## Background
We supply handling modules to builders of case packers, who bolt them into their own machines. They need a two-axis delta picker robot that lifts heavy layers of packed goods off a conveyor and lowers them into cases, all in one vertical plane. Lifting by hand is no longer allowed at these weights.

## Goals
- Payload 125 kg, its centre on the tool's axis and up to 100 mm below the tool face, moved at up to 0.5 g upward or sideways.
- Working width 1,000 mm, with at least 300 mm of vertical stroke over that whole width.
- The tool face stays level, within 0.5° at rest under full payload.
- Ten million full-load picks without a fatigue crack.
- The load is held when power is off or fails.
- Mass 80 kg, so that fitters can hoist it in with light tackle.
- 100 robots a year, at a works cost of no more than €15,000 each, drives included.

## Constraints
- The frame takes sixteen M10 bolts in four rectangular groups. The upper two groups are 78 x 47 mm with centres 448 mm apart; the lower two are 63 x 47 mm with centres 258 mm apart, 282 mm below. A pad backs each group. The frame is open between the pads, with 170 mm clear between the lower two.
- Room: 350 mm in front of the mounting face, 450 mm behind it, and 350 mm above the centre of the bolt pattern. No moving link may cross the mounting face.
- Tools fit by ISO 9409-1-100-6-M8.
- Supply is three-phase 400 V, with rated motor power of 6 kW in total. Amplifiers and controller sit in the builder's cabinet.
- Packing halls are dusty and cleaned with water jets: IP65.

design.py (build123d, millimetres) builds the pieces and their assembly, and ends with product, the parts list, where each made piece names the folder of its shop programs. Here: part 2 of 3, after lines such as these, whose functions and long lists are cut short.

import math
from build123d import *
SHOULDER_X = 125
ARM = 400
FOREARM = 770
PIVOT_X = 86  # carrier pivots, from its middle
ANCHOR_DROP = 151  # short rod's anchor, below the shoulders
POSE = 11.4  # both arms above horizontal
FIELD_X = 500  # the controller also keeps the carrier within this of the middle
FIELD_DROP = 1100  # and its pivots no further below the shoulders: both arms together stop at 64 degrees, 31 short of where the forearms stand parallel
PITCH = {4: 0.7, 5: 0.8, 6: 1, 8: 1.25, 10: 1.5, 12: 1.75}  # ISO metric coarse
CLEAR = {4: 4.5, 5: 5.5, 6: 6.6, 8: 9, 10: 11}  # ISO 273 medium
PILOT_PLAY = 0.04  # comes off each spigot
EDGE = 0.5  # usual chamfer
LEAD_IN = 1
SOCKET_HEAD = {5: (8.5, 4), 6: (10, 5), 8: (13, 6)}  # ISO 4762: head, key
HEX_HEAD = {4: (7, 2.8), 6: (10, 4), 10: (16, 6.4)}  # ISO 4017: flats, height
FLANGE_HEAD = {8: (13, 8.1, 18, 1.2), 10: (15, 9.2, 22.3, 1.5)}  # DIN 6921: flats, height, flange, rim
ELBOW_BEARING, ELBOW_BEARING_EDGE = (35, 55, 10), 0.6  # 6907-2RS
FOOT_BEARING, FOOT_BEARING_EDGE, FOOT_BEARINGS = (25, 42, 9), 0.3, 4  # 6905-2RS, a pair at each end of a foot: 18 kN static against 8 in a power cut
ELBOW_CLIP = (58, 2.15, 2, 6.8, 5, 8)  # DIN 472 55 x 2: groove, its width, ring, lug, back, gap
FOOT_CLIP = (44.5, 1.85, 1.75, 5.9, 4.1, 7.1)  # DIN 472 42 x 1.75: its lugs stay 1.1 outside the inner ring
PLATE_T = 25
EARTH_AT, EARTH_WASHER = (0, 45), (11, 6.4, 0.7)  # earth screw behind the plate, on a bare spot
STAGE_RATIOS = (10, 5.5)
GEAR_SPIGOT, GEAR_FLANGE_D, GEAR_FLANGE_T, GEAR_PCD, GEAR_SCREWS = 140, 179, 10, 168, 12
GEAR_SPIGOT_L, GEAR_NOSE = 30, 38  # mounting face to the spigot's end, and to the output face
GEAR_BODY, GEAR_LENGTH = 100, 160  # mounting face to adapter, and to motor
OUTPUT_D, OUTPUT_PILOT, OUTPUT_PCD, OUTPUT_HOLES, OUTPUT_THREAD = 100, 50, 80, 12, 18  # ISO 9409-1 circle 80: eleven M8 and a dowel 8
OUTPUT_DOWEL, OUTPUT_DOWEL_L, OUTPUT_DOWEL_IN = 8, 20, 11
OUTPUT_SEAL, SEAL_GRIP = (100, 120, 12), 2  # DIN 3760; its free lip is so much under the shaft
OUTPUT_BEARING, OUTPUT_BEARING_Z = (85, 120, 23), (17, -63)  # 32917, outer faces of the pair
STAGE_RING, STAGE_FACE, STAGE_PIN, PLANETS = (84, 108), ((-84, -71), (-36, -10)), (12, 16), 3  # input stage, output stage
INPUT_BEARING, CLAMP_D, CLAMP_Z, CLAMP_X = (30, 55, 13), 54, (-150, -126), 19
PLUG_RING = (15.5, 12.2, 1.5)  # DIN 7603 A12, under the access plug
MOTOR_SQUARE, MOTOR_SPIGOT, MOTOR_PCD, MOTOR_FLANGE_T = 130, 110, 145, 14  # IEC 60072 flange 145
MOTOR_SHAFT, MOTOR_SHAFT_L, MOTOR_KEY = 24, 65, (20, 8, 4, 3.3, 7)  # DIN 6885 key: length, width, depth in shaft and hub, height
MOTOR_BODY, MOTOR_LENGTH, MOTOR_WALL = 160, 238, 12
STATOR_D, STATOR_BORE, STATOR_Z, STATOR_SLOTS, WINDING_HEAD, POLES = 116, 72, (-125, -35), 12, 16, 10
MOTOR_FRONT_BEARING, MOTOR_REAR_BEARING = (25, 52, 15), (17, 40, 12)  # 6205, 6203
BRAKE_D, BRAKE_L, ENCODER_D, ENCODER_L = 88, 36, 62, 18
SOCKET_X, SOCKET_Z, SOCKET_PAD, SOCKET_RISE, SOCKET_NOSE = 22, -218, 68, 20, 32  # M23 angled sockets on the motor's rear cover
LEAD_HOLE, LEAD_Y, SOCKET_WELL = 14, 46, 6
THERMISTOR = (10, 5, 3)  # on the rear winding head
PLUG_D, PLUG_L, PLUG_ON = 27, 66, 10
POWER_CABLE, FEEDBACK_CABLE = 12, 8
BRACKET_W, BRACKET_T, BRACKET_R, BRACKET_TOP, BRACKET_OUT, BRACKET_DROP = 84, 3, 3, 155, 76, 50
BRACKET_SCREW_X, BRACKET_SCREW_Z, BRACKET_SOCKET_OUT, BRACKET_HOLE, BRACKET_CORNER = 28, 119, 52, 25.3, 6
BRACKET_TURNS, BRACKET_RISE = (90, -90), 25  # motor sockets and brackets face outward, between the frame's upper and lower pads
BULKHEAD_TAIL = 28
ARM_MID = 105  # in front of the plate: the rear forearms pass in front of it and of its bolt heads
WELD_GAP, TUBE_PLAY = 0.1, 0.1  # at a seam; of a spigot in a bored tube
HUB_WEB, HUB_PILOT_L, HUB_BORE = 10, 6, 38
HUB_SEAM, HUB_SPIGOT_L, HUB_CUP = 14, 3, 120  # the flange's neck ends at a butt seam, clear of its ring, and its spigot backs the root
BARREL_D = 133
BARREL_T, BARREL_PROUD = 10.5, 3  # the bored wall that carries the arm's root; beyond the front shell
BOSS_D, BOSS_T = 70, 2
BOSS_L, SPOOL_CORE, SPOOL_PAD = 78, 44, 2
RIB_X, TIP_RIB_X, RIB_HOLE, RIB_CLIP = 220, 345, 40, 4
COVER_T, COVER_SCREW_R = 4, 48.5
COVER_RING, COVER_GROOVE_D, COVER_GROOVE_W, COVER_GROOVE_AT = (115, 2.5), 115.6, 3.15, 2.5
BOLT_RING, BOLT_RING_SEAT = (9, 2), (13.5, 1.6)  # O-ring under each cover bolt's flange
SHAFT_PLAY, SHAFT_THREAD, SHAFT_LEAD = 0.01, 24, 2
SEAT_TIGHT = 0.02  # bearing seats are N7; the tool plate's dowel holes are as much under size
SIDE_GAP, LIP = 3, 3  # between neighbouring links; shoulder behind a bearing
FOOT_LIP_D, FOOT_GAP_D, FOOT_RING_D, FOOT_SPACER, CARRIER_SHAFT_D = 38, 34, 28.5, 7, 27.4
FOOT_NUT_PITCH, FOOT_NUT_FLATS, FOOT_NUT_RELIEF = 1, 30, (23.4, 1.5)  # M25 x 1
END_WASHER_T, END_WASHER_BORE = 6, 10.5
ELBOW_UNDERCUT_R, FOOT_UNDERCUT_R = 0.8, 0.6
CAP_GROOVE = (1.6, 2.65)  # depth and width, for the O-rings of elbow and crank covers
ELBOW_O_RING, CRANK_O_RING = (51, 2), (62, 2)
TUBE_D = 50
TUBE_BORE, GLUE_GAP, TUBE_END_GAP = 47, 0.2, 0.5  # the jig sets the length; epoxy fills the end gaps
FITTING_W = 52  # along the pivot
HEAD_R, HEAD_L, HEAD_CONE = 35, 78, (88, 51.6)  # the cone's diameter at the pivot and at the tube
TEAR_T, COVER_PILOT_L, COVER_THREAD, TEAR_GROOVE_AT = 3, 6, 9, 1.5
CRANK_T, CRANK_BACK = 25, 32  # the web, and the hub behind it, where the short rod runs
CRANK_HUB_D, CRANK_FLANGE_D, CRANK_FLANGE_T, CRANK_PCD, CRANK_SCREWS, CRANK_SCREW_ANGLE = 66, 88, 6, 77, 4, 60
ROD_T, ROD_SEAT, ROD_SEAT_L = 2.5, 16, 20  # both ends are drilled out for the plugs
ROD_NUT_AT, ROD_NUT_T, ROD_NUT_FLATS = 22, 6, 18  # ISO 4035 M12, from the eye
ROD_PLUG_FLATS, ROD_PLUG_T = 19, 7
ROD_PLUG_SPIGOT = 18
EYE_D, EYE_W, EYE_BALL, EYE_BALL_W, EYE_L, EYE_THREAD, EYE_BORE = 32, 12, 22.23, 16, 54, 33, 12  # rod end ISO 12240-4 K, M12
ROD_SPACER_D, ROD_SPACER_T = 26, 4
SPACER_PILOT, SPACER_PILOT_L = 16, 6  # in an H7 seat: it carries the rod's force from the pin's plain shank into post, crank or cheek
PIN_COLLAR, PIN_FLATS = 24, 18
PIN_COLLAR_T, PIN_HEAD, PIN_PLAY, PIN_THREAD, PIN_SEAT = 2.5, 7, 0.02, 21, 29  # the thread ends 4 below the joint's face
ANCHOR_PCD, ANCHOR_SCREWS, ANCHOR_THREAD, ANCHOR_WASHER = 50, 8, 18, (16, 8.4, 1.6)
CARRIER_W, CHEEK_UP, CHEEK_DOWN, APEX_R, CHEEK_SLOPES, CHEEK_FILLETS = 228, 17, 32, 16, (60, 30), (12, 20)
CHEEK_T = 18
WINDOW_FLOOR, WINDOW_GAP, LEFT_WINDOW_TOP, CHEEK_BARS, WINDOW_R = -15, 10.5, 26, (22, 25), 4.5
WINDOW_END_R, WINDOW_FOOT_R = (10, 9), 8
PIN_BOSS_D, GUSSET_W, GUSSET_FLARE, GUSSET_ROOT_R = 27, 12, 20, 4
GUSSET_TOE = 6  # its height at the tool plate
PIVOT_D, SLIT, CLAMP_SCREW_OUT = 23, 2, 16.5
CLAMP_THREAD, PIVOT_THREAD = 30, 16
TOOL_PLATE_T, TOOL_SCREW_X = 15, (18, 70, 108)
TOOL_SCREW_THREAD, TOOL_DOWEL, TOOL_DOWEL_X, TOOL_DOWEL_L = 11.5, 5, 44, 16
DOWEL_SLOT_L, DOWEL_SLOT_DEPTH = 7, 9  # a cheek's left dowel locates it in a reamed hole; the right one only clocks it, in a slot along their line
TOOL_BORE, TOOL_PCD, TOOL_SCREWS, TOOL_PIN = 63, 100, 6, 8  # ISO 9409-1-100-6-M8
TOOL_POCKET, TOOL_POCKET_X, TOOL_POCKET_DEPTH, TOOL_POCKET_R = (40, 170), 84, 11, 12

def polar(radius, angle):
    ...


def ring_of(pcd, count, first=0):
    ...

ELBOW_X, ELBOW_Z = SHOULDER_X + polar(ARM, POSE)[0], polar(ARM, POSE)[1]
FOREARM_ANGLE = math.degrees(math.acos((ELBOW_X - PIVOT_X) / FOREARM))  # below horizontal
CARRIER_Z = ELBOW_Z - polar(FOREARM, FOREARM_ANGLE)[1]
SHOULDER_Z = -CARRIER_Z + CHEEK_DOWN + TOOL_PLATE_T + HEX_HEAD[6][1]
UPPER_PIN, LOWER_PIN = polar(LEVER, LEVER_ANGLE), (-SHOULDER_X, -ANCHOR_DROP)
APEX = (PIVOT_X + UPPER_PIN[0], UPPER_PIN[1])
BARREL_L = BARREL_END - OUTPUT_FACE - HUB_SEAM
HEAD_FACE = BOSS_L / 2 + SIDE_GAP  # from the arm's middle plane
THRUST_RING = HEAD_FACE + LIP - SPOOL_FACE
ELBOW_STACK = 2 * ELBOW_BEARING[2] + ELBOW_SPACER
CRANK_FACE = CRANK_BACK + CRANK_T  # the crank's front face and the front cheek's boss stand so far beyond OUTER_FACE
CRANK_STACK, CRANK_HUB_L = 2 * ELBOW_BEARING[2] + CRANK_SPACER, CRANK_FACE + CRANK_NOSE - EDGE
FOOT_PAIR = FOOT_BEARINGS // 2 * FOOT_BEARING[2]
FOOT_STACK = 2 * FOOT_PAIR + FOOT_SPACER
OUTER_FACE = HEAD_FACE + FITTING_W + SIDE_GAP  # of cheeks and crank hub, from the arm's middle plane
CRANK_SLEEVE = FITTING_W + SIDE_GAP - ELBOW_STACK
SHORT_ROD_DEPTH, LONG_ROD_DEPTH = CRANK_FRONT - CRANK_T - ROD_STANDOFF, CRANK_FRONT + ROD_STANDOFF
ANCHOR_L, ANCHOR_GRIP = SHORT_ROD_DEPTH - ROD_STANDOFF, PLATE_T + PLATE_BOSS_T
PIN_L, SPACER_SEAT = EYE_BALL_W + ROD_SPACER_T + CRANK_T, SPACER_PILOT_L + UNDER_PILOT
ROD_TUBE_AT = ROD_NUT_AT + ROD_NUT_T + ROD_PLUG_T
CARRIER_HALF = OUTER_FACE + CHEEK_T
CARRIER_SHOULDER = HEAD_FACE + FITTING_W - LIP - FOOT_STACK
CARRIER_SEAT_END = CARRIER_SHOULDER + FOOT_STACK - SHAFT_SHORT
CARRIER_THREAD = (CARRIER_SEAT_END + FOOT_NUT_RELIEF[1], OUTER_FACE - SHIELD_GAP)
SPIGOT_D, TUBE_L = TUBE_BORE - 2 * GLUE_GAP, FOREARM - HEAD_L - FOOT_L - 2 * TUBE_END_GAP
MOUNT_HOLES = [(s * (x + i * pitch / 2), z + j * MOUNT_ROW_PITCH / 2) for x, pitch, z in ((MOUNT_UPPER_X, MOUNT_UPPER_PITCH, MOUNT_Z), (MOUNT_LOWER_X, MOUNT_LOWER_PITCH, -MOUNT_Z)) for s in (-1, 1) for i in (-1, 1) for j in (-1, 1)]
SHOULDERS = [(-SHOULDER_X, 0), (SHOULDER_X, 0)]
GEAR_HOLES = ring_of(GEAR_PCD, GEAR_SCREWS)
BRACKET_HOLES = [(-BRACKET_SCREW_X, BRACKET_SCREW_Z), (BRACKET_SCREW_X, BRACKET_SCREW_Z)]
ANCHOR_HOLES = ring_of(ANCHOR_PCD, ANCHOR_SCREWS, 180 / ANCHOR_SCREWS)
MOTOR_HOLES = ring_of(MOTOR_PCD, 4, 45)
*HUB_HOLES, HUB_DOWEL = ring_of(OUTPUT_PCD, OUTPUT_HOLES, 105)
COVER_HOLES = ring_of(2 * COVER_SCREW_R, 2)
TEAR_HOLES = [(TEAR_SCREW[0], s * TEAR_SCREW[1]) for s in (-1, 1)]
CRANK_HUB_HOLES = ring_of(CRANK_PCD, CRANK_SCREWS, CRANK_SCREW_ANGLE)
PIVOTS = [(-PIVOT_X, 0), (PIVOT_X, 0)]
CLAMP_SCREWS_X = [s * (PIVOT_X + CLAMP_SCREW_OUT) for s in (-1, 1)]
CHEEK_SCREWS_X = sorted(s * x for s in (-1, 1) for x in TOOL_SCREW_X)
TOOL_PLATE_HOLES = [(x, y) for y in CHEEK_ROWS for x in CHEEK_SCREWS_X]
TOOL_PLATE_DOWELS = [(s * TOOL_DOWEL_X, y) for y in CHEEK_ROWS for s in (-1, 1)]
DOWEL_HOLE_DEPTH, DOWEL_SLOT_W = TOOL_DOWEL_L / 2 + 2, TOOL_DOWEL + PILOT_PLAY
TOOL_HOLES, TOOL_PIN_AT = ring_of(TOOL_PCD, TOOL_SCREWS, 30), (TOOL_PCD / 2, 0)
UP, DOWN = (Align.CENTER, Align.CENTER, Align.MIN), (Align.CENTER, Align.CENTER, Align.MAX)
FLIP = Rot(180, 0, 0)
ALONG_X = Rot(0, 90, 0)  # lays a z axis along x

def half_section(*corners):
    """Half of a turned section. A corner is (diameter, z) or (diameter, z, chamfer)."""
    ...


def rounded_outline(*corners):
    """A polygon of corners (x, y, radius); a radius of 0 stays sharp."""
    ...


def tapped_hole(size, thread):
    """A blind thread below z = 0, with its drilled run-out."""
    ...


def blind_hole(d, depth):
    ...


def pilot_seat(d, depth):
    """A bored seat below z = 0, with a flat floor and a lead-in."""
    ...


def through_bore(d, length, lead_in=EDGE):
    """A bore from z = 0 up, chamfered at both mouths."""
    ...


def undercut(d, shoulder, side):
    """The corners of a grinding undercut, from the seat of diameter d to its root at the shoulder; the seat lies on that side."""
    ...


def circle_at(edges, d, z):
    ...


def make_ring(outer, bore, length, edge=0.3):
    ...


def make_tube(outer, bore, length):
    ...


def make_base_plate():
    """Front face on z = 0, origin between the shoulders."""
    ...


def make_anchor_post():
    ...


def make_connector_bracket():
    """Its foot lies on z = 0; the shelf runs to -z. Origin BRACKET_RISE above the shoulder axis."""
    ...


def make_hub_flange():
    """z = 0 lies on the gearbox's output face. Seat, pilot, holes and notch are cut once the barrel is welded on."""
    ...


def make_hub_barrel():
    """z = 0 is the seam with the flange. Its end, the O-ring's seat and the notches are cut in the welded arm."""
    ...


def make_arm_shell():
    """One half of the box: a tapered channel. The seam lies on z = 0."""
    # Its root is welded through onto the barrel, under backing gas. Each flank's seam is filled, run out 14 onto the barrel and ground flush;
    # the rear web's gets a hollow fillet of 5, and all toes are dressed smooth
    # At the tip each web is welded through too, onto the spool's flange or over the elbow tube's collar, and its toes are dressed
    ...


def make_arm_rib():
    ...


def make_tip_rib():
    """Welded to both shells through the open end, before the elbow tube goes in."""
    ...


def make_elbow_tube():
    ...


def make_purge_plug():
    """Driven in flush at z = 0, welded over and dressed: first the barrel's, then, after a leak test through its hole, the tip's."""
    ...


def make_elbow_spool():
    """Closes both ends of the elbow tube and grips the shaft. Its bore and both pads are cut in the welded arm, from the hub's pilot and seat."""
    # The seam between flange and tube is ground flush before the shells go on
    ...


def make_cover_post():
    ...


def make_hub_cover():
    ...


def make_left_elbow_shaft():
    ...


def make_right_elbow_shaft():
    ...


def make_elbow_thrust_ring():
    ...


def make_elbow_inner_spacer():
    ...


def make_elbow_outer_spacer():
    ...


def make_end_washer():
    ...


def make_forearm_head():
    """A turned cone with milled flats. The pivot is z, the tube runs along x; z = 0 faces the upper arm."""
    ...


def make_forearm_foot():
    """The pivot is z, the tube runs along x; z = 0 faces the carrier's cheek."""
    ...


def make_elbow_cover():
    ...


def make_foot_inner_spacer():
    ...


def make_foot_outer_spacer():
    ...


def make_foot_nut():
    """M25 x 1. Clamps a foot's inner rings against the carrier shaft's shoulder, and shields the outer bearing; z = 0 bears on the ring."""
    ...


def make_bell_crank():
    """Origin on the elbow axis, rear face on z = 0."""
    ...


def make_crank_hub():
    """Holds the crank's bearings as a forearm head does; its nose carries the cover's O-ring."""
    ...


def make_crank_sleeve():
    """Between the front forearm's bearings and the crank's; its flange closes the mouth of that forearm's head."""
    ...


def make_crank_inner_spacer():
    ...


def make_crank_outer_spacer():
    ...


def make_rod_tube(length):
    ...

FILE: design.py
def make_long_rod_tube():
    return make_rod_tube(FOREARM - 2 * ROD_TUBE_AT)


ROD_PLUG_D = ROD_SEAT - TUBE_PLAY


def make_rod_plug():
    """Welded into a rod tube, then tapped M12 through: right-hand at one end of the rod, left-hand at the other."""
    with BuildPart() as plug:
        with BuildSketch():
            RegularPolygon(ROD_PLUG_FLATS / 2, 6, major_radius=False)
        extrude(amount=ROD_PLUG_T)
        revolve(half_section((0, 0), (ROD_PLUG_D, 0), (ROD_PLUG_D, -ROD_PLUG_SPIGOT, EDGE), (0, -ROD_PLUG_SPIGOT)), axis=Axis.Z)
        Hole(EYE_BORE / 2)
    return plug.part


def make_rod_pin():
    """The plain shank fits a rod end's ball and the spacer behind it; its tip is M12."""
    d, top = EYE_BORE - PIN_PLAY, PIN_COLLAR_T + PIN_HEAD
    with BuildPart() as pin:
        with BuildSketch(Plane.XY.offset(PIN_COLLAR_T)):
            RegularPolygon(PIN_FLATS / 2, 6, major_radius=False)
        extrude(amount=PIN_HEAD)
        revolve(half_section((0, 0), (PIN_COLLAR, 0), (PIN_COLLAR, top, (PIN_COLLAR - PIN_FLATS + 1) / 2), (0, top)), axis=Axis.Z, mode=Mode.INTERSECT)
        revolve(half_section((0, -PIN_L), (d, -PIN_L, 1.2), (d, 0), (PIN_COLLAR, 0), (PIN_COLLAR, PIN_COLLAR_T), (0, PIN_COLLAR_T)), axis=Axis.Z)
    return pin.part


def make_rod_spacer():
    """A collared bush, bored H7 for the pin's shank; z = 0 bears on post, crank or cheek."""
    pilot = SPACER_PILOT - PIN_PLAY
    with BuildPart() as spacer:
        revolve(half_section((EYE_BORE, -SPACER_PILOT_L, 0.3), (pilot, -SPACER_PILOT_L, EDGE), (pilot, 0), (ROD_SPACER_D, 0, 0.3), (ROD_SPACER_D, ROD_SPACER_T, 0.3), (EYE_BORE, ROD_SPACER_T, 0.3)), axis=Axis.Z)
    return spacer.part


# ---------------------------------------------------------------- carrier
def slope_x(side, inset, y):
    """x at height y on the cheek's left (0) or right (1) slope, or on a line so far inside it."""
    nx, ny = polar(1, 90 + CHEEK_SLOPES[0] if side == 0 else 90 - CHEEK_SLOPES[1])
    return APEX[0] + (APEX_R - inset - ny * (y - APEX[1])) / nx


def cheek_outline():
    x, peak = CARRIER_W / 2, Vector(APEX) + Vector(polar(APEX_R, 90 + CHEEK_SLOPES[0])) + Vector(polar(APEX_R, 90 - CHEEK_SLOPES[1]))
    return rounded_outline((-x, -CHEEK_DOWN, 0), (x, -CHEEK_DOWN, 0), (x, CHEEK_UP, 0), (slope_x(1, 0, CHEEK_UP), CHEEK_UP, CHEEK_FILLETS[1]),
                           (peak.X, peak.Y, APEX_R), (slope_x(0, 0, CHEEK_UP), CHEEK_UP, CHEEK_FILLETS[0]), (-x, CHEEK_UP, 0))


def cheek_windows():
    left, right, floor = APEX[0] - WINDOW_GAP, APEX[0] + WINDOW_GAP, WINDOW_FLOOR
    far = slope_x(1, CHEEK_BARS[1], floor)
    return [rounded_outline((slope_x(0, CHEEK_BARS[0], floor), floor, WINDOW_END_R[0]), (left, floor, WINDOW_FOOT_R), (left, LEFT_WINDOW_TOP, WINDOW_R),
                            (slope_x(0, CHEEK_BARS[0], LEFT_WINDOW_TOP), LEFT_WINDOW_TOP, WINDOW_R)),
            rounded_outline((right, floor, WINDOW_FOOT_R), (far, floor, WINDOW_END_R[1]), (right, floor + (far - right) * math.tan(math.radians(CHEEK_SLOPES[1])), WINDOW_R))]


def gusset_outline():
    """The rod pin's boss and the gusset under it, drawn on past the cheek's lower edge."""
    with BuildSketch() as outline:
        with Locations(APEX):
            Circle(PIN_BOSS_D / 2)
            Rectangle(GUSSET_W, APEX[1] + CHEEK_DOWN + 3 * GUSSET_W, align=(Align.CENTER, Align.MAX))
        fillet(outline.vertices().filter_by(lambda v: 0 < v.Y < APEX[1] - 1), GUSSET_FLARE)
    return outline.sketch


GUSSET_TOP = APEX[1] - APEX_R  # where the gusset begins to slope


def dowel_slot():
    with BuildSketch() as slot:
        SlotOverall(DOWEL_SLOT_L, DOWEL_SLOT_W)
    return slot.sketch


def make_cheek(with_boss):
    """Origin between the pivots, rear face on z = 0."""
    high = CRANK_FACE if with_boss else CHEEK_T
    with BuildPart() as cheek:
        Box(2 * CARRIER_W, 2 * CARRIER_W, CHEEK_T, align=UP)
        if with_boss:
            extrude(gusset_outline(), amount=high, dir=(0, 0, 1))
            fillet(cheek.faces().filter_by(Plane.XY).sort_by(Axis.Z)[1].inner_wires()[0].edges(), GUSSET_ROOT_R)
            with BuildSketch(Plane.YZ):
                Polygon((GUSSET_TOP, high), (-CHEEK_DOWN, high), (-CHEEK_DOWN, CHEEK_T + GUSSET_TOE), align=None)
            extrude(amount=CARRIER_W, both=True, mode=Mode.SUBTRACT)
            with Locations((*APEX, high)):
                add(tapped_hole(12, PIN_SEAT), mode=Mode.SUBTRACT)
                add(pilot_seat(SPACER_PILOT, SPACER_SEAT), mode=Mode.SUBTRACT)
        with BuildSketch():
            add(cheek_outline())
            for window in cheek_windows():
                add(window, mode=Mode.SUBTRACT)
        extrude(amount=high + 1, mode=Mode.INTERSECT)
        with Locations(*PIVOTS):
            add(through_bore(PIVOT_D, CHEEK_T), mode=Mode.SUBTRACT)
        for x in CLAMP_SCREWS_X:
            with Locations(Pos(x, CHEEK_UP, CHEEK_T / 2) * Rot(-90, 0, 0)):
                add(tapped_hole(6, CLAMP_THREAD), mode=Mode.SUBTRACT)
                Cylinder(CLEAR[6] / 2, CHEEK_UP, align=DOWN, mode=Mode.SUBTRACT)
            with Locations((x, 0, 0)):
                Box(2 * CLAMP_SCREW_OUT, SLIT, CHEEK_T, align=UP, mode=Mode.SUBTRACT)
        lower_edge = Plane(Pos(0, -CHEEK_DOWN, CHEEK_T / 2) * Rot(90, 0, 0))
        with Locations(lower_edge):
            with Locations(*[(x, 0) for x in CHEEK_SCREWS_X]):
                add(tapped_hole(6, TOOL_SCREW_THREAD), mode=Mode.SUBTRACT)
            with Locations((-TOOL_DOWEL_X, 0)):
                add(blind_hole(TOOL_DOWEL, DOWEL_HOLE_DEPTH), mode=Mode.SUBTRACT)
        chamfer(cheek.edges().group_by(Axis.Y)[0].filter_by(GeomType.CIRCLE).filter_by(lambda e: math.isclose(2 * e.radius, TOOL_DOWEL)), EDGE)
        with BuildSketch(lower_edge), Locations((TOOL_DOWEL_X, 0)):
            add(dowel_slot())
        extrude(amount=-DOWEL_SLOT_DEPTH, mode=Mode.SUBTRACT)
        chamfer(cheek.edges(Select.LAST).group_by(Axis.Y)[0], EDGE)
    return cheek.part


def make_front_cheek():
    return make_cheek(True)


def make_rear_cheek():
    return make_cheek(False)


def make_carrier_shaft():
    """Each half: shoulder, bearing seat, thread for the foot nut, and the end that a cheek clamps."""
    seat, end, neck, (first, last) = FOOT_BEARING[0] - SHAFT_PLAY, PIVOT_D - 2 * SHAFT_PLAY, FOOT_NUT_RELIEF[0], CARRIER_THREAD
    root = undercut(seat, CARRIER_SHOULDER, 1)
    with BuildPart() as shaft:
        revolve(half_section((0, 0), (CARRIER_SHAFT_D, 0), (CARRIER_SHAFT_D, CARRIER_SHOULDER, 0.2), *root[::-1], (seat, CARRIER_SEAT_END, 0.3), (neck, CARRIER_SEAT_END), (neck, first),
                             (seat, first), (seat, last, 0.6), (end, last), (end, CARRIER_HALF, EDGE), (0, CARRIER_HALF)), axis=Axis.Z)
        fillet(circle_at(shaft.edges(), *root[-1]), FOOT_UNDERCUT_R)
        with Locations((0, 0, CARRIER_HALF)):
            add(tapped_hole(8, PIVOT_THREAD), mode=Mode.SUBTRACT)  # for a puller
        mirror(about=Plane.XY)
    return shaft.part


def make_tool_plate():
    """The tool face is z = 0."""
    with BuildPart() as plate:
        Box(CARRIER_W, 2 * CARRIER_HALF, TOOL_PLATE_T, align=UP)
        with BuildSketch(Plane.XY.offset(TOOL_PLATE_T)):
            with Locations((-TOOL_POCKET_X, 0), (TOOL_POCKET_X, 0)):
                RectangleRounded(*TOOL_POCKET, TOOL_POCKET_R)
        extrude(amount=-TOOL_POCKET_DEPTH, mode=Mode.SUBTRACT)
        add(through_bore(TOOL_BORE, TOOL_PLATE_T), mode=Mode.SUBTRACT)
        for d, holes in ((CLEAR[6], TOOL_PLATE_HOLES), (TOOL_DOWEL - SEAT_TIGHT, TOOL_PLATE_DOWELS), (8, TOOL_HOLES), (TOOL_PIN, [TOOL_PIN_AT])):  # the tool holes are M8
            with Locations(*holes):
                Hole(d / 2)
    return plate.part


# ---------------------------------------------------------------- bought: fasteners, bearings, seals
def shank(d, length):
    return half_section((0, 0), (d, 0), (d, -length, min(0.6, 0.12 * d)), (0, -length))


def make_socket_screw(d, length):
    head, key = SOCKET_HEAD[d]
    with BuildPart() as screw:
        revolve(half_section((0, 0), (head, 0), (head, d, d / 10), (0, d)), axis=Axis.Z)
        with BuildSketch(Plane.XY.offset(d)):
            RegularPolygon(key / 2, 6, major_radius=False)
        extrude(amount=-0.55 * d, mode=Mode.SUBTRACT)
        revolve(shank(d, length), axis=Axis.Z)
    return screw.part


def make_set_screw(d, length):
    with BuildPart() as screw:
        revolve(shank(d, length), axis=Axis.Z)
        with BuildSketch():
            RegularPolygon(d / 4, 6, major_radius=False)
        extrude(amount=-0.6 * d, mode=Mode.SUBTRACT)
    return screw.part


def make_hexagon(flats, height, bore=0):
    corner = 0.62 * flats
    with BuildPart() as hexagon:
        with BuildSketch():
            RegularPolygon(flats / 2, 6, major_radius=False)
        extrude(amount=height)
        rise = min((corner - flats / 2) * 0.7, height / 4)
        revolve(half_section((bore, 0), (0.99 * flats, 0), (2 * corner, rise), (2 * corner, height - rise), (0.99 * flats, height), (bore, height)), axis=Axis.Z, mode=Mode.INTERSECT)
    return hexagon.part


def make_hex_screw(d, length):
    with BuildPart() as screw:
        add(make_hexagon(*HEX_HEAD[d]))
        revolve(shank(d, length), axis=Axis.Z)
    return screw.part


def make_flange_bolt(d, length):
    flats, height, flange, rim = FLANGE_HEAD[d]
    with BuildPart() as bolt:
        add(make_hexagon(flats, height))
        revolve(half_section((0, 0), (flange, 0), (flange, rim), (0.98 * flats, rim + 0.22 * (flange - flats)), (0, rim + 0.22 * (flange - flats))), axis=Axis.Z)
        revolve(shank(d, length), axis=Axis.Z)
    return bolt.part


def make_dowel(d, length):
    with BuildPart() as dowel:
        revolve(half_section((0, 0), (d, 0, d / 10), (d, length, d / 10), (0, length)), axis=Axis.Z)
    return dowel.part


def make_o_ring(bore, cord):
    with BuildPart() as ring:
        Torus((bore + cord) / 2, cord / 2)
    return ring.part


def make_inner_ring(bore, outside, width, edge):
    shoulder = bore + 0.32 * (outside - bore)
    with BuildPart() as ring:
        revolve(half_section((bore, 0, edge), (shoulder, 0), (shoulder, width), (bore, width, edge)), axis=Axis.Z)
    return ring.part


def make_outer_ring(bore, outside, width):
    """With its balls and seals."""
    inside, rim = bore + 0.32 * (outside - bore) + 0.1, outside - 0.29 * (outside - bore)
    with BuildPart() as ring:
        revolve(half_section((inside, 0.3), (rim, 0.3), (rim, 0), (outside, 0), (outside, width), (rim, width), (rim, width - 0.3), (inside, width - 0.3)), axis=Axis.Z)
    return ring.part


def make_circlip(groove, slot, thickness, lug, back, gap, hole=2.5):
    outer = groove / 2
    reach, across = outer - lug + hole, gap / 2 + hole
    turn = math.asin(across / reach)
    with BuildPart() as ring:
        with BuildSketch():
            Circle(outer + back)
            with Locations((0, -0.2 * back)):
                Circle(outer - 0.8 * back, mode=Mode.SUBTRACT)
            with Locations(Rot(0, 0, math.degrees(turn))), Locations((-gap / 4, -outer)):
                Rectangle(2 * hole + gap / 2, 2 * lug)
            mirror(about=Plane.YZ)
            Circle(outer, mode=Mode.INTERSECT)
            Rectangle(gap, 2 * outer, align=(Align.CENTER, Align.MAX), mode=Mode.SUBTRACT)
            with Locations(*[(s * across, -reach * math.cos(turn)) for s in (-1, 1)]):
                Circle(hole / 2, mode=Mode.SUBTRACT)
        extrude(amount=thickness)
    return ring.part


def make_rod_end():
    """The ball's bore runs along y, the stud along -z."""
    pitch, neck = PITCH[12], -EYE_BALL / 4 - EYE_D / 4
    with BuildPart() as eye:
        Cylinder(EYE_D / 2, EYE_W, rotation=(90, 0, 0))
        fillet(eye.edges().filter_by(GeomType.CIRCLE), EYE_W * 0.15)
        revolve(half_section((0, neck), (1.16 * EYE_BORE, neck), (1.12 * EYE_BORE, -EYE_D / 2 - pitch), (EYE_BORE, EYE_THREAD - EYE_L), (EYE_BORE, -EYE_L, 0.7 * pitch), (0, -EYE_L)), axis=Axis.Z)
        with Locations((0, EYE_W / 2, 0), (0, -EYE_W / 2, 0)):
            Cylinder(EYE_BALL * 0.35 + EYE_D * 0.15, EYE_W * 0.1, rotation=(90, 0, 0), mode=Mode.SUBTRACT)
        Sphere(EYE_BALL / 2 + 0.03, mode=Mode.SUBTRACT)
    return eye.part


def make_rod_end_ball():
    with BuildPart() as ball:
        Sphere(EYE_BALL / 2)
        Box(EYE_BALL, EYE_BALL_W, EYE_BALL, mode=Mode.INTERSECT)
        Cylinder(EYE_BORE / 2, EYE_BALL_W, rotation=(90, 0, 0), mode=Mode.SUBTRACT)
    return ball.part


# ---------------------------------------------------------------- bought: planetary gearbox. z = 0 is its mounting face, the output is at +z. Wheels are drawn at their pitch circles
SUN = [ring / (ratio - 1) for ring, ratio in zip(STAGE_RING, STAGE_RATIOS)]
PLANET = [(ring - sun) / 2 for ring, sun in zip(STAGE_RING, SUN)]
PLANET_SPOTS = [ring_of(sun + planet, PLANETS) for sun, planet in zip(SUN, PLANET)]
MESH_PLAY = 0.2
CLAMP_MID = sum(CLAMP_Z) / 2


def make_gearbox_housing():
    seat, spigot, (front, rear), width = OUTPUT_BEARING[1], GEAR_SPIGOT - PILOT_PLAY, OUTPUT_BEARING_Z, OUTPUT_BEARING[2]
    wall = INPUT_BEARING[2] - GEAR_BODY
    with BuildPart() as housing:
        revolve(half_section((seat, GEAR_SPIGOT_L), (spigot, GEAR_SPIGOT_L, LEAD_IN), (spigot, 0), (GEAR_FLANGE_D, 0, EDGE), (GEAR_FLANGE_D, -GEAR_FLANGE_T, LEAD_IN), (146, -GEAR_FLANGE_T),
                             (146, rear - 6, 4), (122, rear - 6), (122, -GEAR_BODY), (INPUT_BEARING[1], -GEAR_BODY), (INPUT_BEARING[1], wall), (48, wall), (48, wall + 2),
                             (STAGE_RING[0], wall + 2), (STAGE_RING[0], rear - 1), (112, rear - 1), (112, rear), (seat, rear), (seat, rear + width),
                             (STAGE_RING[1], rear + width), (STAGE_RING[1], front - width), (seat, front - width)), axis=Axis.Z)
        with Locations(*GEAR_HOLES):
            Hole(CLEAR[6] / 2)
    return housing.part


def make_gearbox_adapter():
    with BuildPart() as adapter:
        with BuildSketch(Plane.XY.offset(-GEAR_LENGTH)):
            RectangleRounded(MOTOR_SQUARE, MOTOR_SQUARE, 10)
        extrude(amount=GEAR_LENGTH - GEAR_BODY)
        face = -GEAR_LENGTH
        revolve(half_section((0, face), (MOTOR_SPIGOT + 1, face), (MOTOR_SPIGOT, face + EDGE), (MOTOR_SPIGOT, face + 7), (100, face + 7), (100, -GEAR_BODY - 6), (48, -GEAR_BODY - 6),
                             (48, -GEAR_BODY), (0, -GEAR_BODY)), axis=Axis.Z, mode=Mode.SUBTRACT)
        revolve(half_section((114, face), (119.6, face), (119.6, face + 1.6), (114, face + 1.6)), axis=Axis.Z, mode=Mode.SUBTRACT)  # groove for the O-ring 114 x 2
        with Locations(*[Pos(x, y, face) * FLIP for x, y in MOTOR_HOLES]):
            add(tapped_hole(8, 20), mode=Mode.SUBTRACT)
        with Locations(Pos(CLAMP_X, MOTOR_SQUARE / 2, CLAMP_MID) * Rot(-90, 0, 0)):
            Cylinder(12 / 2, 30, align=DOWN, mode=Mode.SUBTRACT)  # M12 x 1.5, the way to the clamp screw
    return adapter.part


def make_gearbox_output():
    """Output flange and planet carrier in one."""
    (front, rear), (low, high) = OUTPUT_BEARING_Z, STAGE_FACE[1]
    with BuildPart() as output:
        revolve(half_section((0, GEAR_NOSE - 8), (OUTPUT_PILOT, GEAR_NOSE - 8), (OUTPUT_PILOT, GEAR_NOSE, EDGE), (OUTPUT_D, GEAR_NOSE, EDGE), (OUTPUT_D, front), (OUTPUT_BEARING[0], front),
                             (OUTPUT_BEARING[0], rear), (60, rear), (60, low - 6), (30, low - 6), (30, high + 1), (0, high + 1)), axis=Axis.Z)
        with BuildSketch(Plane.XY.offset(low - MESH_PLAY)):
            with Locations(*PLANET_SPOTS[1]):
                Circle(PLANET[1] / 2 + 1)
                Circle(STAGE_PIN[1] / 2, mode=Mode.SUBTRACT)
        extrude(amount=high - low + 2 * MESH_PLAY, mode=Mode.SUBTRACT)
        with Locations((0, 0, GEAR_NOSE)):
            with Locations(*HUB_HOLES):
                Hole(8 / 2, OUTPUT_THREAD)
            with Locations(HUB_DOWEL):
                Hole(OUTPUT_DOWEL / 2, OUTPUT_DOWEL_IN + 1)
    return output.part


def make_planet(stage):
    return make_ring(PLANET[stage] - MESH_PLAY, STAGE_PIN[stage], STAGE_FACE[stage][1] - STAGE_FACE[stage][0], EDGE)


def make_gearbox_middle():
    """The input stage's carrier with the output stage's sun."""
    (low, high), (sun_low, sun_high), sun = STAGE_FACE[0], STAGE_FACE[1], SUN[1] - MESH_PLAY
    with BuildPart() as carrier:
        revolve(half_section((0, high + 1), (70, high + 1), (70, high + 7), (22, high + 7), (22, sun_low), (sun, sun_low), (sun, sun_high), (0, sun_high)), axis=Axis.Z)
        with Locations((0, 0, low)), Locations(*PLANET_SPOTS[0]):
            Cylinder(STAGE_PIN[0] / 2, high + 1 - low, align=UP)
    return carrier.part

def make_gearbox_input():
    """The first sun on a slit clamp hub for the motor's shaft."""
    (low, high), sun, hub, floor = STAGE_FACE[0], SUN[0] - MESH_PLAY, INPUT_BEARING[0], MOTOR_SHAFT_L + 2 - GEAR_LENGTH
    with BuildPart() as shaft:
        revolve(half_section((0, high), (sun, high), (sun, low - 2), (hub, low - 2), (hub, CLAMP_Z[1]), (CLAMP_D, CLAMP_Z[1], EDGE), (CLAMP_D, CLAMP_Z[0], EDGE),
                             (MOTOR_SHAFT, CLAMP_Z[0], EDGE), (MOTOR_SHAFT, floor), (0, floor)), axis=Axis.Z)
        with Locations((0, 0, CLAMP_Z[0])):
            Box(CLAMP_D, SLIT, CLAMP_Z[1] - CLAMP_Z[0] + 10, align=(Align.MIN, Align.CENTER, Align.MIN), mode=Mode.SUBTRACT)
            Box(MOTOR_SHAFT / 2 + MOTOR_KEY[3], MOTOR_KEY[1] + 0.04, CLAMP_Z[1] - CLAMP_Z[0] - 1, align=(Align.MAX, Align.CENTER, Align.MIN), mode=Mode.SUBTRACT)
        with Locations(Pos(CLAMP_X, 0, CLAMP_MID) * Rot(-90, 0, 0)):
            Hole(6 / 2)
            Cylinder(CLEAR[6] / 2, CLAMP_D, align=UP, mode=Mode.SUBTRACT)
            with Locations((0, 0, 7)):
                Cylinder(11 / 2, CLAMP_D, align=UP, mode=Mode.SUBTRACT)
    return shaft.part


def make_taper_cone():
    bore, outside, width = OUTPUT_BEARING
    with BuildPart() as cone:
        revolve(half_section((bore, 0), (outside - 7, 0), (outside - 15, -width), (bore, -width)), axis=Axis.Z)
    return cone.part


def make_taper_cup():
    bore, outside, width = OUTPUT_BEARING
    with BuildPart() as cup:
        revolve(half_section((outside - 6.9, 0), (outside, 0), (outside, -width), (outside - 14.9, -width)), axis=Axis.Z)
    return cup.part


def make_output_seal():
    bore, outside, width = OUTPUT_SEAL
    with BuildPart() as seal:
        revolve(half_section((bore + 2, 0), (outside, 0), (outside, -width), (outside - 4, -width), (outside - 4, -2), (bore + 5, -2), (bore + 5, 2 - width), (bore + 2, 2 - width), (bore - SEAL_GRIP, 4 - width)), axis=Axis.Z)
    return seal.part


def make_unit_bearing(bore, outside, width):
    return make_ring(outside, bore + 0.06, width, EDGE)


def make_screw_plug():
    with BuildPart() as plug:
        revolve(half_section((0, -12), (12, -12, LEAD_IN), (12, 0), (17, 0), (17, 3, EDGE), (0, 3)), axis=Axis.Z)
        with BuildSketch(Plane.XY.offset(3)):
            RegularPolygon(3, 6, major_radius=False)
        extrude(amount=-7, mode=Mode.SUBTRACT)
    return plug.part


# ---------------------------------------------------------------- bought: servo motor. z = 0 is its flange face, the shaft is at +z
BRAKE_END = -MOTOR_BODY - BRAKE_L
ENCODER_END = BRAKE_END - ENCODER_L
KEY_Z = GEAR_LENGTH + CLAMP_MID
WINDING_END = STATOR_Z[0] - WINDING_HEAD


def motor_section():
    """The square with its corners cut away for the flange screws."""
    with BuildSketch() as section:
        Rectangle(MOTOR_SQUARE, MOTOR_SQUARE)
        Rectangle(MOTOR_SQUARE - 2, MOTOR_SQUARE - 2, rotation=45, mode=Mode.INTERSECT)
        fillet(section.vertices(), 8)
    return section.sketch


def make_motor_flange():
    seat, width = MOTOR_FRONT_BEARING[1:]
    with BuildPart() as flange:
        with BuildSketch():
            RectangleRounded(MOTOR_SQUARE, MOTOR_SQUARE, 10)
        extrude(amount=-MOTOR_FLANGE_T)
        revolve(half_section((0, 0), (MOTOR_SPIGOT - PILOT_PLAY, 0), (MOTOR_SPIGOT - PILOT_PLAY, 6, LEAD_IN), (0, 6)), axis=Axis.Z)
        Hole(MOTOR_FRONT_BEARING[0] / 2 + 0.5)
        with Locations((0, 0, -MOTOR_FLANGE_T)):
            Cylinder(seat / 2, width, align=UP, mode=Mode.SUBTRACT)
        with Locations(*MOTOR_HOLES):
            Hole(CLEAR[8] / 2)
    return flange.part


def make_motor_housing():
    with BuildPart() as housing:
        with BuildSketch(Plane.XY.offset(-MOTOR_BODY)):
            add(motor_section())
            Circle(MOTOR_REAR_BEARING[1] / 2, mode=Mode.SUBTRACT)
        extrude(amount=MOTOR_BODY - MOTOR_FLANGE_T)
        with Locations((0, 0, MOTOR_WALL - MOTOR_BODY)):
            Cylinder(STATOR_D / 2, MOTOR_BODY, align=UP, mode=Mode.SUBTRACT)
        with Locations((-SOCKET_X, LEAD_Y), (SOCKET_X, LEAD_Y)):
            Hole(LEAD_HOLE / 2 - 1)
    return housing.part


def make_motor_cover():
    """Over brake and encoder, with the pad for both sockets."""
    with BuildPart() as cover:
        with BuildSketch(Plane.XY.offset(-MOTOR_LENGTH)):
            add(motor_section())
        extrude(amount=MOTOR_LENGTH - MOTOR_BODY)
        with Locations((0, 0, -MOTOR_LENGTH)):
            Box(2 * SOCKET_X + 30, SOCKET_PAD, 2 * (MOTOR_LENGTH + SOCKET_Z), align=(Align.CENTER, Align.MIN, Align.MIN))
        chamfer(cover.edges().group_by(Axis.Z)[0], 2)
        with Locations((0, 0, 4 - MOTOR_LENGTH)):
            Cylinder(STATOR_D / 2 + 2, MOTOR_LENGTH, align=UP, mode=Mode.SUBTRACT)
        with Locations(*[Pos(s * SOCKET_X, SOCKET_PAD, SOCKET_Z) * Rot(-90, 0, 0) for s in (-1, 1)]):
            Cylinder(LEAD_HOLE / 2, 30, align=DOWN, mode=Mode.SUBTRACT)
    return cover.part


def make_motor_stator():
    with BuildPart() as stator:
        with BuildSketch(Plane.XY.offset(STATOR_Z[0])):
            Circle(STATOR_D / 2)
            Circle(STATOR_BORE / 2, mode=Mode.SUBTRACT)
            with PolarLocations(STATOR_BORE / 2 + 9, STATOR_SLOTS):
                SlotOverall(15, 11, mode=Mode.SUBTRACT)
        extrude(amount=STATOR_Z[1] - STATOR_Z[0])
    return stator.part


def make_motor_winding():
    with BuildPart() as winding:
        with BuildSketch(Plane.XY.offset(STATOR_Z[0])):
            with PolarLocations(STATOR_BORE / 2 + 9, STATOR_SLOTS):
                SlotOverall(14.6, 10.6)
        extrude(amount=STATOR_Z[1] - STATOR_Z[0])
        for face, end in zip(STATOR_Z, (WINDING_END, STATOR_Z[1] + WINDING_HEAD)):
            revolve(half_section((STATOR_BORE + 2, face), (STATOR_D - 4, face), (STATOR_D - 4, end, 2), (STATOR_BORE + 2, end, 2)), axis=Axis.Z)
    return winding.part


def make_motor_thermistor():
    with BuildPart() as thermistor:
        Box(*THERMISTOR, align=DOWN)
    return thermistor.part


def make_motor_rotor():
    front, rear, tip, core = MOTOR_FRONT_BEARING[0], MOTOR_REAR_BEARING[0], MOTOR_SHAFT - 0.02, STATOR_BORE - 8
    wall = MOTOR_WALL - MOTOR_BODY
    with BuildPart() as rotor:
        revolve(half_section((0, MOTOR_SHAFT_L), (tip, MOTOR_SHAFT_L, LEAD_IN), (tip, 8), (front, 8), (front, -MOTOR_FLANGE_T - 0.1), (30, -MOTOR_FLANGE_T - 0.1), (30, STATOR_Z[1]), (core, STATOR_Z[1]),
                             (core, STATOR_Z[0]), (24, STATOR_Z[0]), (24, wall + 0.1), (rear, wall + 0.1), (rear, BRAKE_END + 2), (9, BRAKE_END + 2), (9, ENCODER_END + 3), (0, ENCODER_END + 3)), axis=Axis.Z)
        with BuildSketch(Plane.XY.offset(STATOR_Z[0])):  # magnets
            Circle(STATOR_BORE / 2 - 0.8)
            with PolarLocations(STATOR_BORE / 2, POLES):
                Rectangle(8, 3, mode=Mode.SUBTRACT)
        extrude(amount=STATOR_Z[1] - STATOR_Z[0])
        with BuildSketch(Plane.YZ.offset(MOTOR_KEY[2] - MOTOR_SHAFT / 2)), Locations((0, KEY_Z)):
            SlotOverall(*MOTOR_KEY[:2], rotation=90)
        extrude(amount=-MOTOR_KEY[1], mode=Mode.SUBTRACT)
    return rotor.part


def make_motor_key():
    with BuildPart() as key:
        with BuildSketch():
            SlotOverall(*MOTOR_KEY[:2])
        extrude(amount=MOTOR_KEY[4])
    return key.part


def make_motor_brake():
    """Friction flange, armature, springs and coil, round the room for the disc."""
    face = -MOTOR_BODY
    with BuildPart() as brake:
        revolve(half_section((30, face), (BRAKE_D, face), (BRAKE_D, BRAKE_END, LEAD_IN), (24, BRAKE_END), (24, face - 11.2), (76, face - 11.2), (76, face - 4.8), (30, face - 4.8)), axis=Axis.Z)
    return brake.part


def make_encoder_body():
    with BuildPart() as body:
        revolve(half_section((12, BRAKE_END), (ENCODER_D, BRAKE_END), (ENCODER_D, ENCODER_END), (ENCODER_D - 8, ENCODER_END), (ENCODER_D - 8, BRAKE_END - 8), (12, BRAKE_END - 8)), axis=Axis.Z)
    return body.part


def make_encoder_board():
    with BuildPart() as board:
        with Locations((0, 0, ENCODER_END)):
            Cylinder(ENCODER_D / 2, 1.6, align=DOWN)
            with Locations((14, 0)):
                Box(7, 7, 1.5, align=UP)  # the sensor, facing the disc
        with Locations((0, 0, ENCODER_END - 1.6)):
            Box(12, 12, 1.5, align=DOWN)
            with Locations((SOCKET_X, 11)):
                Box(10, 6, 6, align=DOWN)  # socket for the lead
    return board.part


def make_motor_socket():
    """M23, angled. It stands on y = 0 and opens toward +z."""
    with BuildPart() as socket:
        with BuildSketch(Plane.XZ):
            RectangleRounded(26, 26, 3)
        extrude(amount=-3)
        with Locations(Rot(-90, 0, 0)):
            Cylinder(10, SOCKET_RISE, align=UP)
        with Locations((0, SOCKET_RISE, -12)):
            Cylinder(12.5, SOCKET_NOSE + 12 - PLUG_ON, align=UP)
            Cylinder(23 / 2, SOCKET_NOSE + 12, align=UP)
        with Locations((0, SOCKET_RISE, SOCKET_NOSE)):
            Hole(8, 8)
            with Locations((0, 8)):
                Box(2, 3, 8, align=DOWN, mode=Mode.SUBTRACT)  # keyway
        with Locations(Rot(-90, 0, 0)):
            Cylinder(LEAD_HOLE / 2, SOCKET_WELL, align=UP, mode=Mode.SUBTRACT)
    return socket.part


def make_motor_plug():
    """M23 cable plug; z = 0 is the mouth of its coupling ring."""
    with BuildPart() as plug:
        revolve(half_section((23, 0), (PLUG_D, 0, EDGE), (PLUG_D, 22, EDGE), (24, 22), (24, PLUG_L - 14), (21, PLUG_L - 14), (21, PLUG_L, 3), (POWER_CABLE + 0.5, PLUG_L),
                             (POWER_CABLE + 0.5, PLUG_L - 10), (0, PLUG_L - 10), (0, PLUG_ON - 7), (15.8, PLUG_ON - 7), (15.8, PLUG_ON), (23, PLUG_ON)), axis=Axis.Z)
        with Locations((0, 8, PLUG_ON)):
            Box(1.8, 2.6, 7, align=DOWN)  # key
    return plug.part


def make_bulkhead_socket():
    """M23 socket with a cable gland; its shoulder is z = 0, the cabinet's plug comes from +z."""
    with BuildPart() as socket:
        with Locations((0, 0, -4)):
            add(make_hexagon(30, 4))
        revolve(half_section((0, 12), (16, 12), (16, 20), (23, 20, EDGE), (23, 9), (25, 9, EDGE), (25, 0), (25, -16), (21, -16), (21, -BULKHEAD_TAIL, 3), (POWER_CABLE + 0.5, -BULKHEAD_TAIL),
                             (POWER_CABLE + 0.5, 10 - BULKHEAD_TAIL), (0, 10 - BULKHEAD_TAIL)), axis=Axis.Z)
    return socket.part


# ---------------------------------------------------------------- places
def front(x, z, depth, angle=0):
    """A frame so far in front of the plate, z above the shoulders, with its own z toward the viewer."""
    return Pos(x, -depth, SHOULDER_Z + z) * Rot(90, 0, 0) * Rot(0, 0, angle)


def lifted(place, height):
    return place * Pos(0, 0, height)


def spot(place, x=0, y=0, z=0):
    return [round(v, 4) for v in (place * Pos(x, y, z)).position]


def way(place, x=0, y=0, z=1):
    return [round(v, 6) for v in (place * Pos(x, y, z)).position - place.position]


def shoulder_angles(x, drop):
    """Both joints' values, downward from the pose, that bring the carrier's middle to x and so far below the shoulders, or to the field's edge."""
    x, drop, angles = max(-FIELD_X, min(x, FIELD_X)), min(drop, FIELD_DROP), {}
    for side, sign in (("left", -1), ("right", 1)):
        out = sign * x + PIVOT_X - SHOULDER_X
        reach = math.hypot(out, drop)
        angles[f"{side} shoulder"] = round(POSE + math.degrees(math.atan2(drop, out) - math.acos((ARM ** 2 + reach ** 2 - FOREARM ** 2) / (2 * ARM * reach))), 1)
    return angles


SIDES = ("left", "right")
ARM_ANGLES = (180 - POSE, POSE)
PLATE = front(0, 0, 0)
EARTH = PLATE * Pos(*EARTH_AT, -PLATE_T) * FLIP
GEARBOXES = [front(x, 0, -PLATE_T) for x, _ in SHOULDERS]
OUTPUTS = [g * Rot(0, 0, angle) for g, angle in zip(GEARBOXES, ARM_ANGLES)]
ACCESS_HOLES = [g * Pos(CLAMP_X, MOTOR_SQUARE / 2, CLAMP_MID) * Rot(-90, 0, 0) for g in GEARBOXES]
ROTORS = [lifted(g, -GEAR_LENGTH) for g in GEARBOXES]
MOTORS = [r * Rot(0, 0, turn) for r, turn in zip(ROTORS, BRACKET_TURNS)]
BRACKETS = [g * Pos(0, BRACKET_RISE) * Rot(0, 0, turn) for g, turn in zip(GEARBOXES, BRACKET_TURNS)]
MOTOR_SOCKETS = [m * Pos(s * SOCKET_X, SOCKET_PAD, SOCKET_Z) for m in MOTORS for s in (-1, 1)]
BULKHEADS = [b * Pos(s * SOCKET_X, BRACKET_TOP - BRACKET_T, -BRACKET_SOCKET_OUT) * Rot(-90, 0, 0) for b in BRACKETS for s in (-1, 1)]
HUBS = [lifted(o, GEAR_NOSE) for o in OUTPUTS]
ARMS = [front(x, 0, ARM_MID, angle) for (x, _), angle in zip(SHOULDERS, ARM_ANGLES)]
PURGE_HOLES = [a * hole for a in ARMS for hole in (Pos(BARREL_D / 2 - BARREL_T, 0) * ALONG_X, Pos(ARM + BOSS_D / 2, 0) * ALONG_X * FLIP)]
HUB_COVERS = [lifted(h, HUB_SEAM + BARREL_L) for h in HUBS]
ELBOWS = [front(-ELBOW_X, ELBOW_Z, ARM_MID, -FOREARM_ANGLE), front(ELBOW_X, ELBOW_Z, ARM_MID, 180 + FOREARM_ANGLE)]
FOREARM_NAMES = [f"{side} {row} forearm" for side in SIDES for row in ("front", "rear")]
HEADS = [lifted(e * row, HEAD_FACE) for e in ELBOWS for row in (Pos(), FLIP)]
FEET = [h * Pos(FOREARM, 0, FITTING_W) * Rot(0, 180, 0) for h in HEADS]
CRANK_HUB = front(ELBOW_X, ELBOW_Z, ARM_MID + OUTER_FACE)
CRANK = lifted(CRANK_HUB, CRANK_BACK)
SEATS = [*HEADS, CRANK_HUB]  # the five bearing pairs on the elbow shafts
COVERED_HEADS = [HEADS[0], HEADS[1], HEADS[3]]
STACK_ENDS = [lifted(h, LIP + ELBOW_STACK) for h in HEADS] + [lifted(CRANK_HUB, LIP + CRANK_STACK)]
SHAFT_ENDS = [STACK_ENDS[k] for k in (0, 1, 4, 3)]
CARRIER = front(0, CARRIER_Z, ARM_MID)
FRONT_CHEEK, REAR_CHEEK = lifted(CARRIER, OUTER_FACE), lifted(CARRIER, -CARRIER_HALF)
CLAMPS = [c * Pos(x, CHEEK_UP, CHEEK_T / 2) * Rot(-90, 0, 0) for c in (FRONT_CHEEK, REAR_CHEEK) for x in CLAMP_SCREWS_X]
TOOL = CARRIER * Pos(0, -CHEEK_DOWN - TOOL_PLATE_T) * Rot(-90, 0, 0)
ANCHOR = front(0, -ANCHOR_DROP, 0)
RODS = [front(0, -ANCHOR_DROP, SHORT_ROD_DEPTH, POSE), front(ELBOW_X + UPPER_PIN[0], ELBOW_Z + UPPER_PIN[1], LONG_ROD_DEPTH, 180 + FOREARM_ANGLE)]
STUD_ALONG_X = Plane((0, 0, 0), x_dir=(0, -1, 0), z_dir=(-1, 0, 0)).location
RIGHT_HAND_EYES = [r * STUD_ALONG_X for r in RODS]
LEFT_HAND_EYES = [r * Pos(length, 0) * Rot(0, 0, 180) * STUD_ALONG_X for r, length in zip(RODS, (ARM, FOREARM))]
PIN_SEATS = [lifted(ANCHOR, ANCHOR_L), CRANK * Pos(*LOWER_PIN) * FLIP, CRANK * Pos(*UPPER_PIN, CRANK_T), FRONT_CHEEK * Pos(*APEX, CRANK_FACE)]
WASHER_T = 1.6  # ISO 7089 M6

if __name__ == "__main__":
    m5x20, m6x12, m6x20, m6x25, m8x25, m8x30, m8x55 = (make_socket_screw(*size) for size in ((5, 20), (6, 12), (6, 20), (6, 25), (8, 25), (8, 30), (8, 55)))
    mount_bolt, cover_bolt = make_flange_bolt(10, 45), make_flange_bolt(8, 16)
    cover_screw, end_screw, clamp_screw, tool_screw = (make_hex_screw(*size) for size in ((4, 10), (10, 25), (6, 30), (6, 25)))
    rod_end, rod_ball, rod_nut, rod_plug = make_rod_end(), make_rod_end_ball(), make_hexagon(ROD_NUT_FLATS, ROD_NUT_T, EYE_BORE), make_rod_plug()

    def each(places, piece):
        return [place * piece for place in places]

    def pattern(places, holes, height=0, turn=Pos()):
        return [place * Pos(x, y, height) * turn for place in places for x, y in holes]

    def stacked(places, *heights):
        return [lifted(place, h) for place in places for h in heights]

    elbow_bearings = [place for seat, end in zip(SEATS, STACK_ENDS) for place in (lifted(seat, LIP), lifted(end, -ELBOW_BEARING[2]))]
    foot_bearings = stacked(stacked(FEET, LIP, LIP + FOOT_STACK - FOOT_PAIR), *range(0, FOOT_PAIR, FOOT_BEARING[2]))
    taper_pair = [Pos(0, 0, OUTPUT_BEARING_Z[0]), Pos(0, 0, OUTPUT_BEARING_Z[1]) * FLIP]

    assembly = Compound(children=[
        PLATE * make_base_plate(),  # Base plate-1
        *each(pattern([PLATE], MOUNT_HOLES), mount_bolt),  # Mounting bolt
        ANCHOR * make_anchor_post(),  # Anchor post-1
        *each(pattern([ANCHOR], ANCHOR_HOLES, -ANCHOR_GRIP, FLIP), make_tube(*ANCHOR_WASHER)),  # Anchor washer
        *each(pattern([ANCHOR], ANCHOR_HOLES, -ANCHOR_GRIP - ANCHOR_WASHER[2], FLIP), m8x55),  # Anchor screw
        EARTH * make_tube(*EARTH_WASHER),  # Earth washer-1
        lifted(EARTH, EARTH_WASHER[2]) * m6x12,  # Earth screw-1
        *each(GEARBOXES, make_gearbox_housing()),  # Gearbox housing
        *each(GEARBOXES, make_gearbox_adapter()),  # Gearbox adapter
        *each(OUTPUTS, make_gearbox_output()),  # Gearbox output
        *each([o * p for o in OUTPUTS for p in taper_pair], make_taper_cone()),  # Gearbox bearing cone
        *each([g * p for g in GEARBOXES for p in taper_pair], make_taper_cup()),  # Gearbox bearing cup
        *each(stacked(GEARBOXES, GEAR_SPIGOT_L), make_output_seal()),  # Gearbox seal
        *each(pattern(OUTPUTS, PLANET_SPOTS[1], STAGE_FACE[1][0]), make_planet(1)),  # Gearbox output planet
        *each(GEARBOXES, make_gearbox_middle()),  # Gearbox middle carrier
        *each(pattern(GEARBOXES, PLANET_SPOTS[0], STAGE_FACE[0][0]), make_planet(0)),  # Gearbox input planet
        *each(GEARBOXES, make_gearbox_input()),  # Gearbox input
        *each(stacked(GEARBOXES, -GEAR_BODY), make_unit_bearing(*INPUT_BEARING)),  # Gearbox input bearing
        *each(pattern(GEARBOXES, GEAR_HOLES, -GEAR_FLANGE_T, FLIP), m6x25),  # Gearbox screw
        *each([g * Pos(CLAMP_X, 7, CLAMP_MID) * Rot(-90, 0, 0) for g in GEARBOXES], m6x20),  # Input clamp screw
        *each(ACCESS_HOLES, make_tube(*PLUG_RING)),  # Access plug ring
        *each(stacked(ACCESS_HOLES, PLUG_RING[2]), make_screw_plug()),  # Access plug
        *each(stacked(MOTORS, 0.8), make_o_ring(114, 2)),  # Motor O-ring
        *each(MOTORS, make_motor_flange()),  # Motor flange
        *each(MOTORS, make_motor_housing()),  # Motor housing
        *each(MOTORS, make_motor_cover()),  # Motor rear cover
        *each(MOTORS, make_motor_stator()),  # Motor stator
        *each(MOTORS, make_motor_winding()),  # Motor winding
        *each(pattern(MOTORS, [(SOCKET_X, LEAD_Y)], WINDING_END), make_motor_thermistor()),  # Motor thermistor
        *each(ROTORS, make_motor_rotor()),  # Motor rotor
        *each([r * Pos(MOTOR_KEY[2] - MOTOR_SHAFT / 2, 0, KEY_Z) * Rot(0, -90, 0) for r in ROTORS], make_motor_key()),  # Motor key
        *each(stacked(MOTORS, -MOTOR_FLANGE_T), make_unit_bearing(*MOTOR_FRONT_BEARING)),  # Motor front bearing
        *each(stacked(MOTORS, -MOTOR_BODY), make_unit_bearing(*MOTOR_REAR_BEARING)),  # Motor rear bearing
        *each(MOTORS, make_motor_brake()),  # Motor brake
        *each(stacked(MOTORS, -MOTOR_BODY - 11), make_tube(72, MOTOR_REAR_BEARING[0], 6)),  # Motor brake disc
        *each(MOTORS, make_encoder_body()),  # Motor encoder
        *each(stacked(MOTORS, ENCODER_END + 3), make_tube(40, 9, 2)),  # Motor encoder disc
        *each(MOTORS, make_encoder_board()),  # Motor encoder board
        *each(MOTOR_SOCKETS, make_motor_socket()),  # Motor socket
        *each(pattern(MOTORS, MOTOR_HOLES, -MOTOR_FLANGE_T, FLIP), m8x30),  # Motor screw
        *each([s * Pos(0, SOCKET_RISE, SOCKET_NOSE - PLUG_ON) for s in MOTOR_SOCKETS], make_motor_plug()),  # Cable plug
        *each(BRACKETS, make_connector_bracket()),  # Connector bracket
        *each(pattern(BRACKETS, BRACKET_HOLES, -BRACKET_T, FLIP), m6x12),  # Bracket screw
        *each(BULKHEADS, make_bulkhead_socket()),  # Base socket
        *each(stacked(BULKHEADS, BRACKET_T), make_hexagon(30, 3.5, 25)),  # Socket nut
        *each(HUBS, make_hub_flange()),  # Hub flange
        *each(stacked(HUBS, HUB_SEAM), make_hub_barrel()),  # Hub barrel
        *each([a * half for a in ARMS for half in (FLIP, Pos())], make_arm_shell()),  # Arm shell
        *each([a * Pos(RIB_X, 0) * ALONG_X for a in ARMS], make_arm_rib()),  # Arm rib
        *each([a * Pos(TIP_RIB_X, 0) * ALONG_X for a in ARMS], make_tip_rib()),  # Tip rib
        *each([a * Pos(ARM, 0, -BOSS_L / 2) for a in ARMS], make_elbow_tube()),  # Elbow tube
        *each([a * Pos(ARM, 0, -BOSS_L / 2) for a in ARMS], make_elbow_spool()),  # Elbow spool
        *each(PURGE_HOLES, make_purge_plug()),  # Purge plug
        *each(pattern(HUBS, [HUB_DOWEL], -OUTPUT_DOWEL_IN), make_dowel(OUTPUT_DOWEL, OUTPUT_DOWEL_L)),  # Hub dowel
        *each(pattern(HUBS, HUB_HOLES, HUB_WEB), m8x25),  # Hub screw
        *each(pattern(HUBS, COVER_HOLES, HUB_WEB), make_cover_post()),  # Cover post
        *each(HUB_COVERS, make_hub_cover()),  # Hub cover
        *each(stacked(HUB_COVERS, -COVER_GROOVE_AT - COVER_GROOVE_W / 2), make_o_ring(*COVER_RING)),  # Cover O-ring
        *each(pattern(HUB_COVERS, COVER_HOLES, COVER_T - BOLT_RING_SEAT[1] / 2), make_o_ring(*BOLT_RING)),  # Bolt O-ring
        *each(pattern(HUB_COVERS, COVER_HOLES, COVER_T), cover_bolt),  # Hub cover bolt
        ELBOWS[0] * make_left_elbow_shaft(),  # Left elbow shaft-1
        ELBOWS[1] * make_right_elbow_shaft(),  # Right elbow shaft-1
        *each(stacked(HEADS[1::2], LIP - THRUST_RING), make_elbow_thrust_ring()),  # Elbow thrust ring
        *each(elbow_bearings, make_inner_ring(*ELBOW_BEARING, ELBOW_BEARING_EDGE)),  # Elbow bearing inner
        *each(elbow_bearings, make_outer_ring(*ELBOW_BEARING)),  # Elbow bearing outer
        *each(stacked(HEADS, LIP + ELBOW_BEARING[2]), make_elbow_inner_spacer()),  # Elbow inner spacer
        *each(stacked(HEADS, LIP + ELBOW_BEARING[2]), make_elbow_outer_spacer()),  # Elbow outer spacer
        *each(STACK_ENDS, make_circlip(*ELBOW_CLIP)),  # Elbow circlip
        *each(SHAFT_ENDS, make_end_washer()),  # End washer
        *each(stacked(SHAFT_ENDS, END_WASHER_T), end_screw),  # End screw
        *each(HEADS, make_forearm_head()),  # Forearm head
        *each([h * Pos(HEAD_L + TUBE_END_GAP, 0, FITTING_W / 2) * ALONG_X for h in HEADS], make_tube(TUBE_D, TUBE_BORE, TUBE_L)),  # Forearm tube
        *each(FEET, make_forearm_foot()),  # Forearm foot
        *each(stacked(COVERED_HEADS, FITTING_W), make_elbow_cover()),  # Elbow cover
        *each(pattern(COVERED_HEADS, TEAR_HOLES, FITTING_W + TEAR_T), cover_screw),  # Cover screw
        *each(stacked(COVERED_HEADS, FITTING_W - TEAR_GROOVE_AT - CAP_GROOVE[1] / 2), make_o_ring(*ELBOW_O_RING)),  # Elbow O-ring
        *each(pattern([HEADS[2]], TEAR_HOLES, FITTING_W), make_set_screw(4, 8)),  # Blanking screw
        *each(foot_bearings, make_inner_ring(*FOOT_BEARING, FOOT_BEARING_EDGE)),  # Foot bearing inner
        *each(foot_bearings, make_outer_ring(*FOOT_BEARING)),  # Foot bearing outer
        *each(stacked(FEET, LIP + FOOT_PAIR), make_foot_inner_spacer()),  # Foot inner spacer
        *each(stacked(FEET, LIP + FOOT_PAIR), make_foot_outer_spacer()),  # Foot outer spacer
        *each(stacked(FEET, LIP + FOOT_STACK), make_circlip(*FOOT_CLIP)),  # Foot circlip
        *each([lifted(f, LIP) * FLIP for f in FEET], make_foot_nut()),  # Foot nut
        lifted(CRANK_HUB, LIP - CRANK_SLEEVE) * make_crank_sleeve(),  # Crank sleeve-1
        CRANK_HUB * make_crank_hub(),  # Crank hub-1
        lifted(CRANK_HUB, LIP + ELBOW_BEARING[2]) * make_crank_inner_spacer(),  # Crank inner spacer-1
        lifted(CRANK_HUB, LIP + ELBOW_BEARING[2]) * make_crank_outer_spacer(),  # Crank outer spacer-1
        CRANK * make_bell_crank(),  # Bell crank-1
        *each(pattern([CRANK], CRANK_HUB_HOLES, -CRANK_FLANGE_T, FLIP), m5x20),  # Crank screw
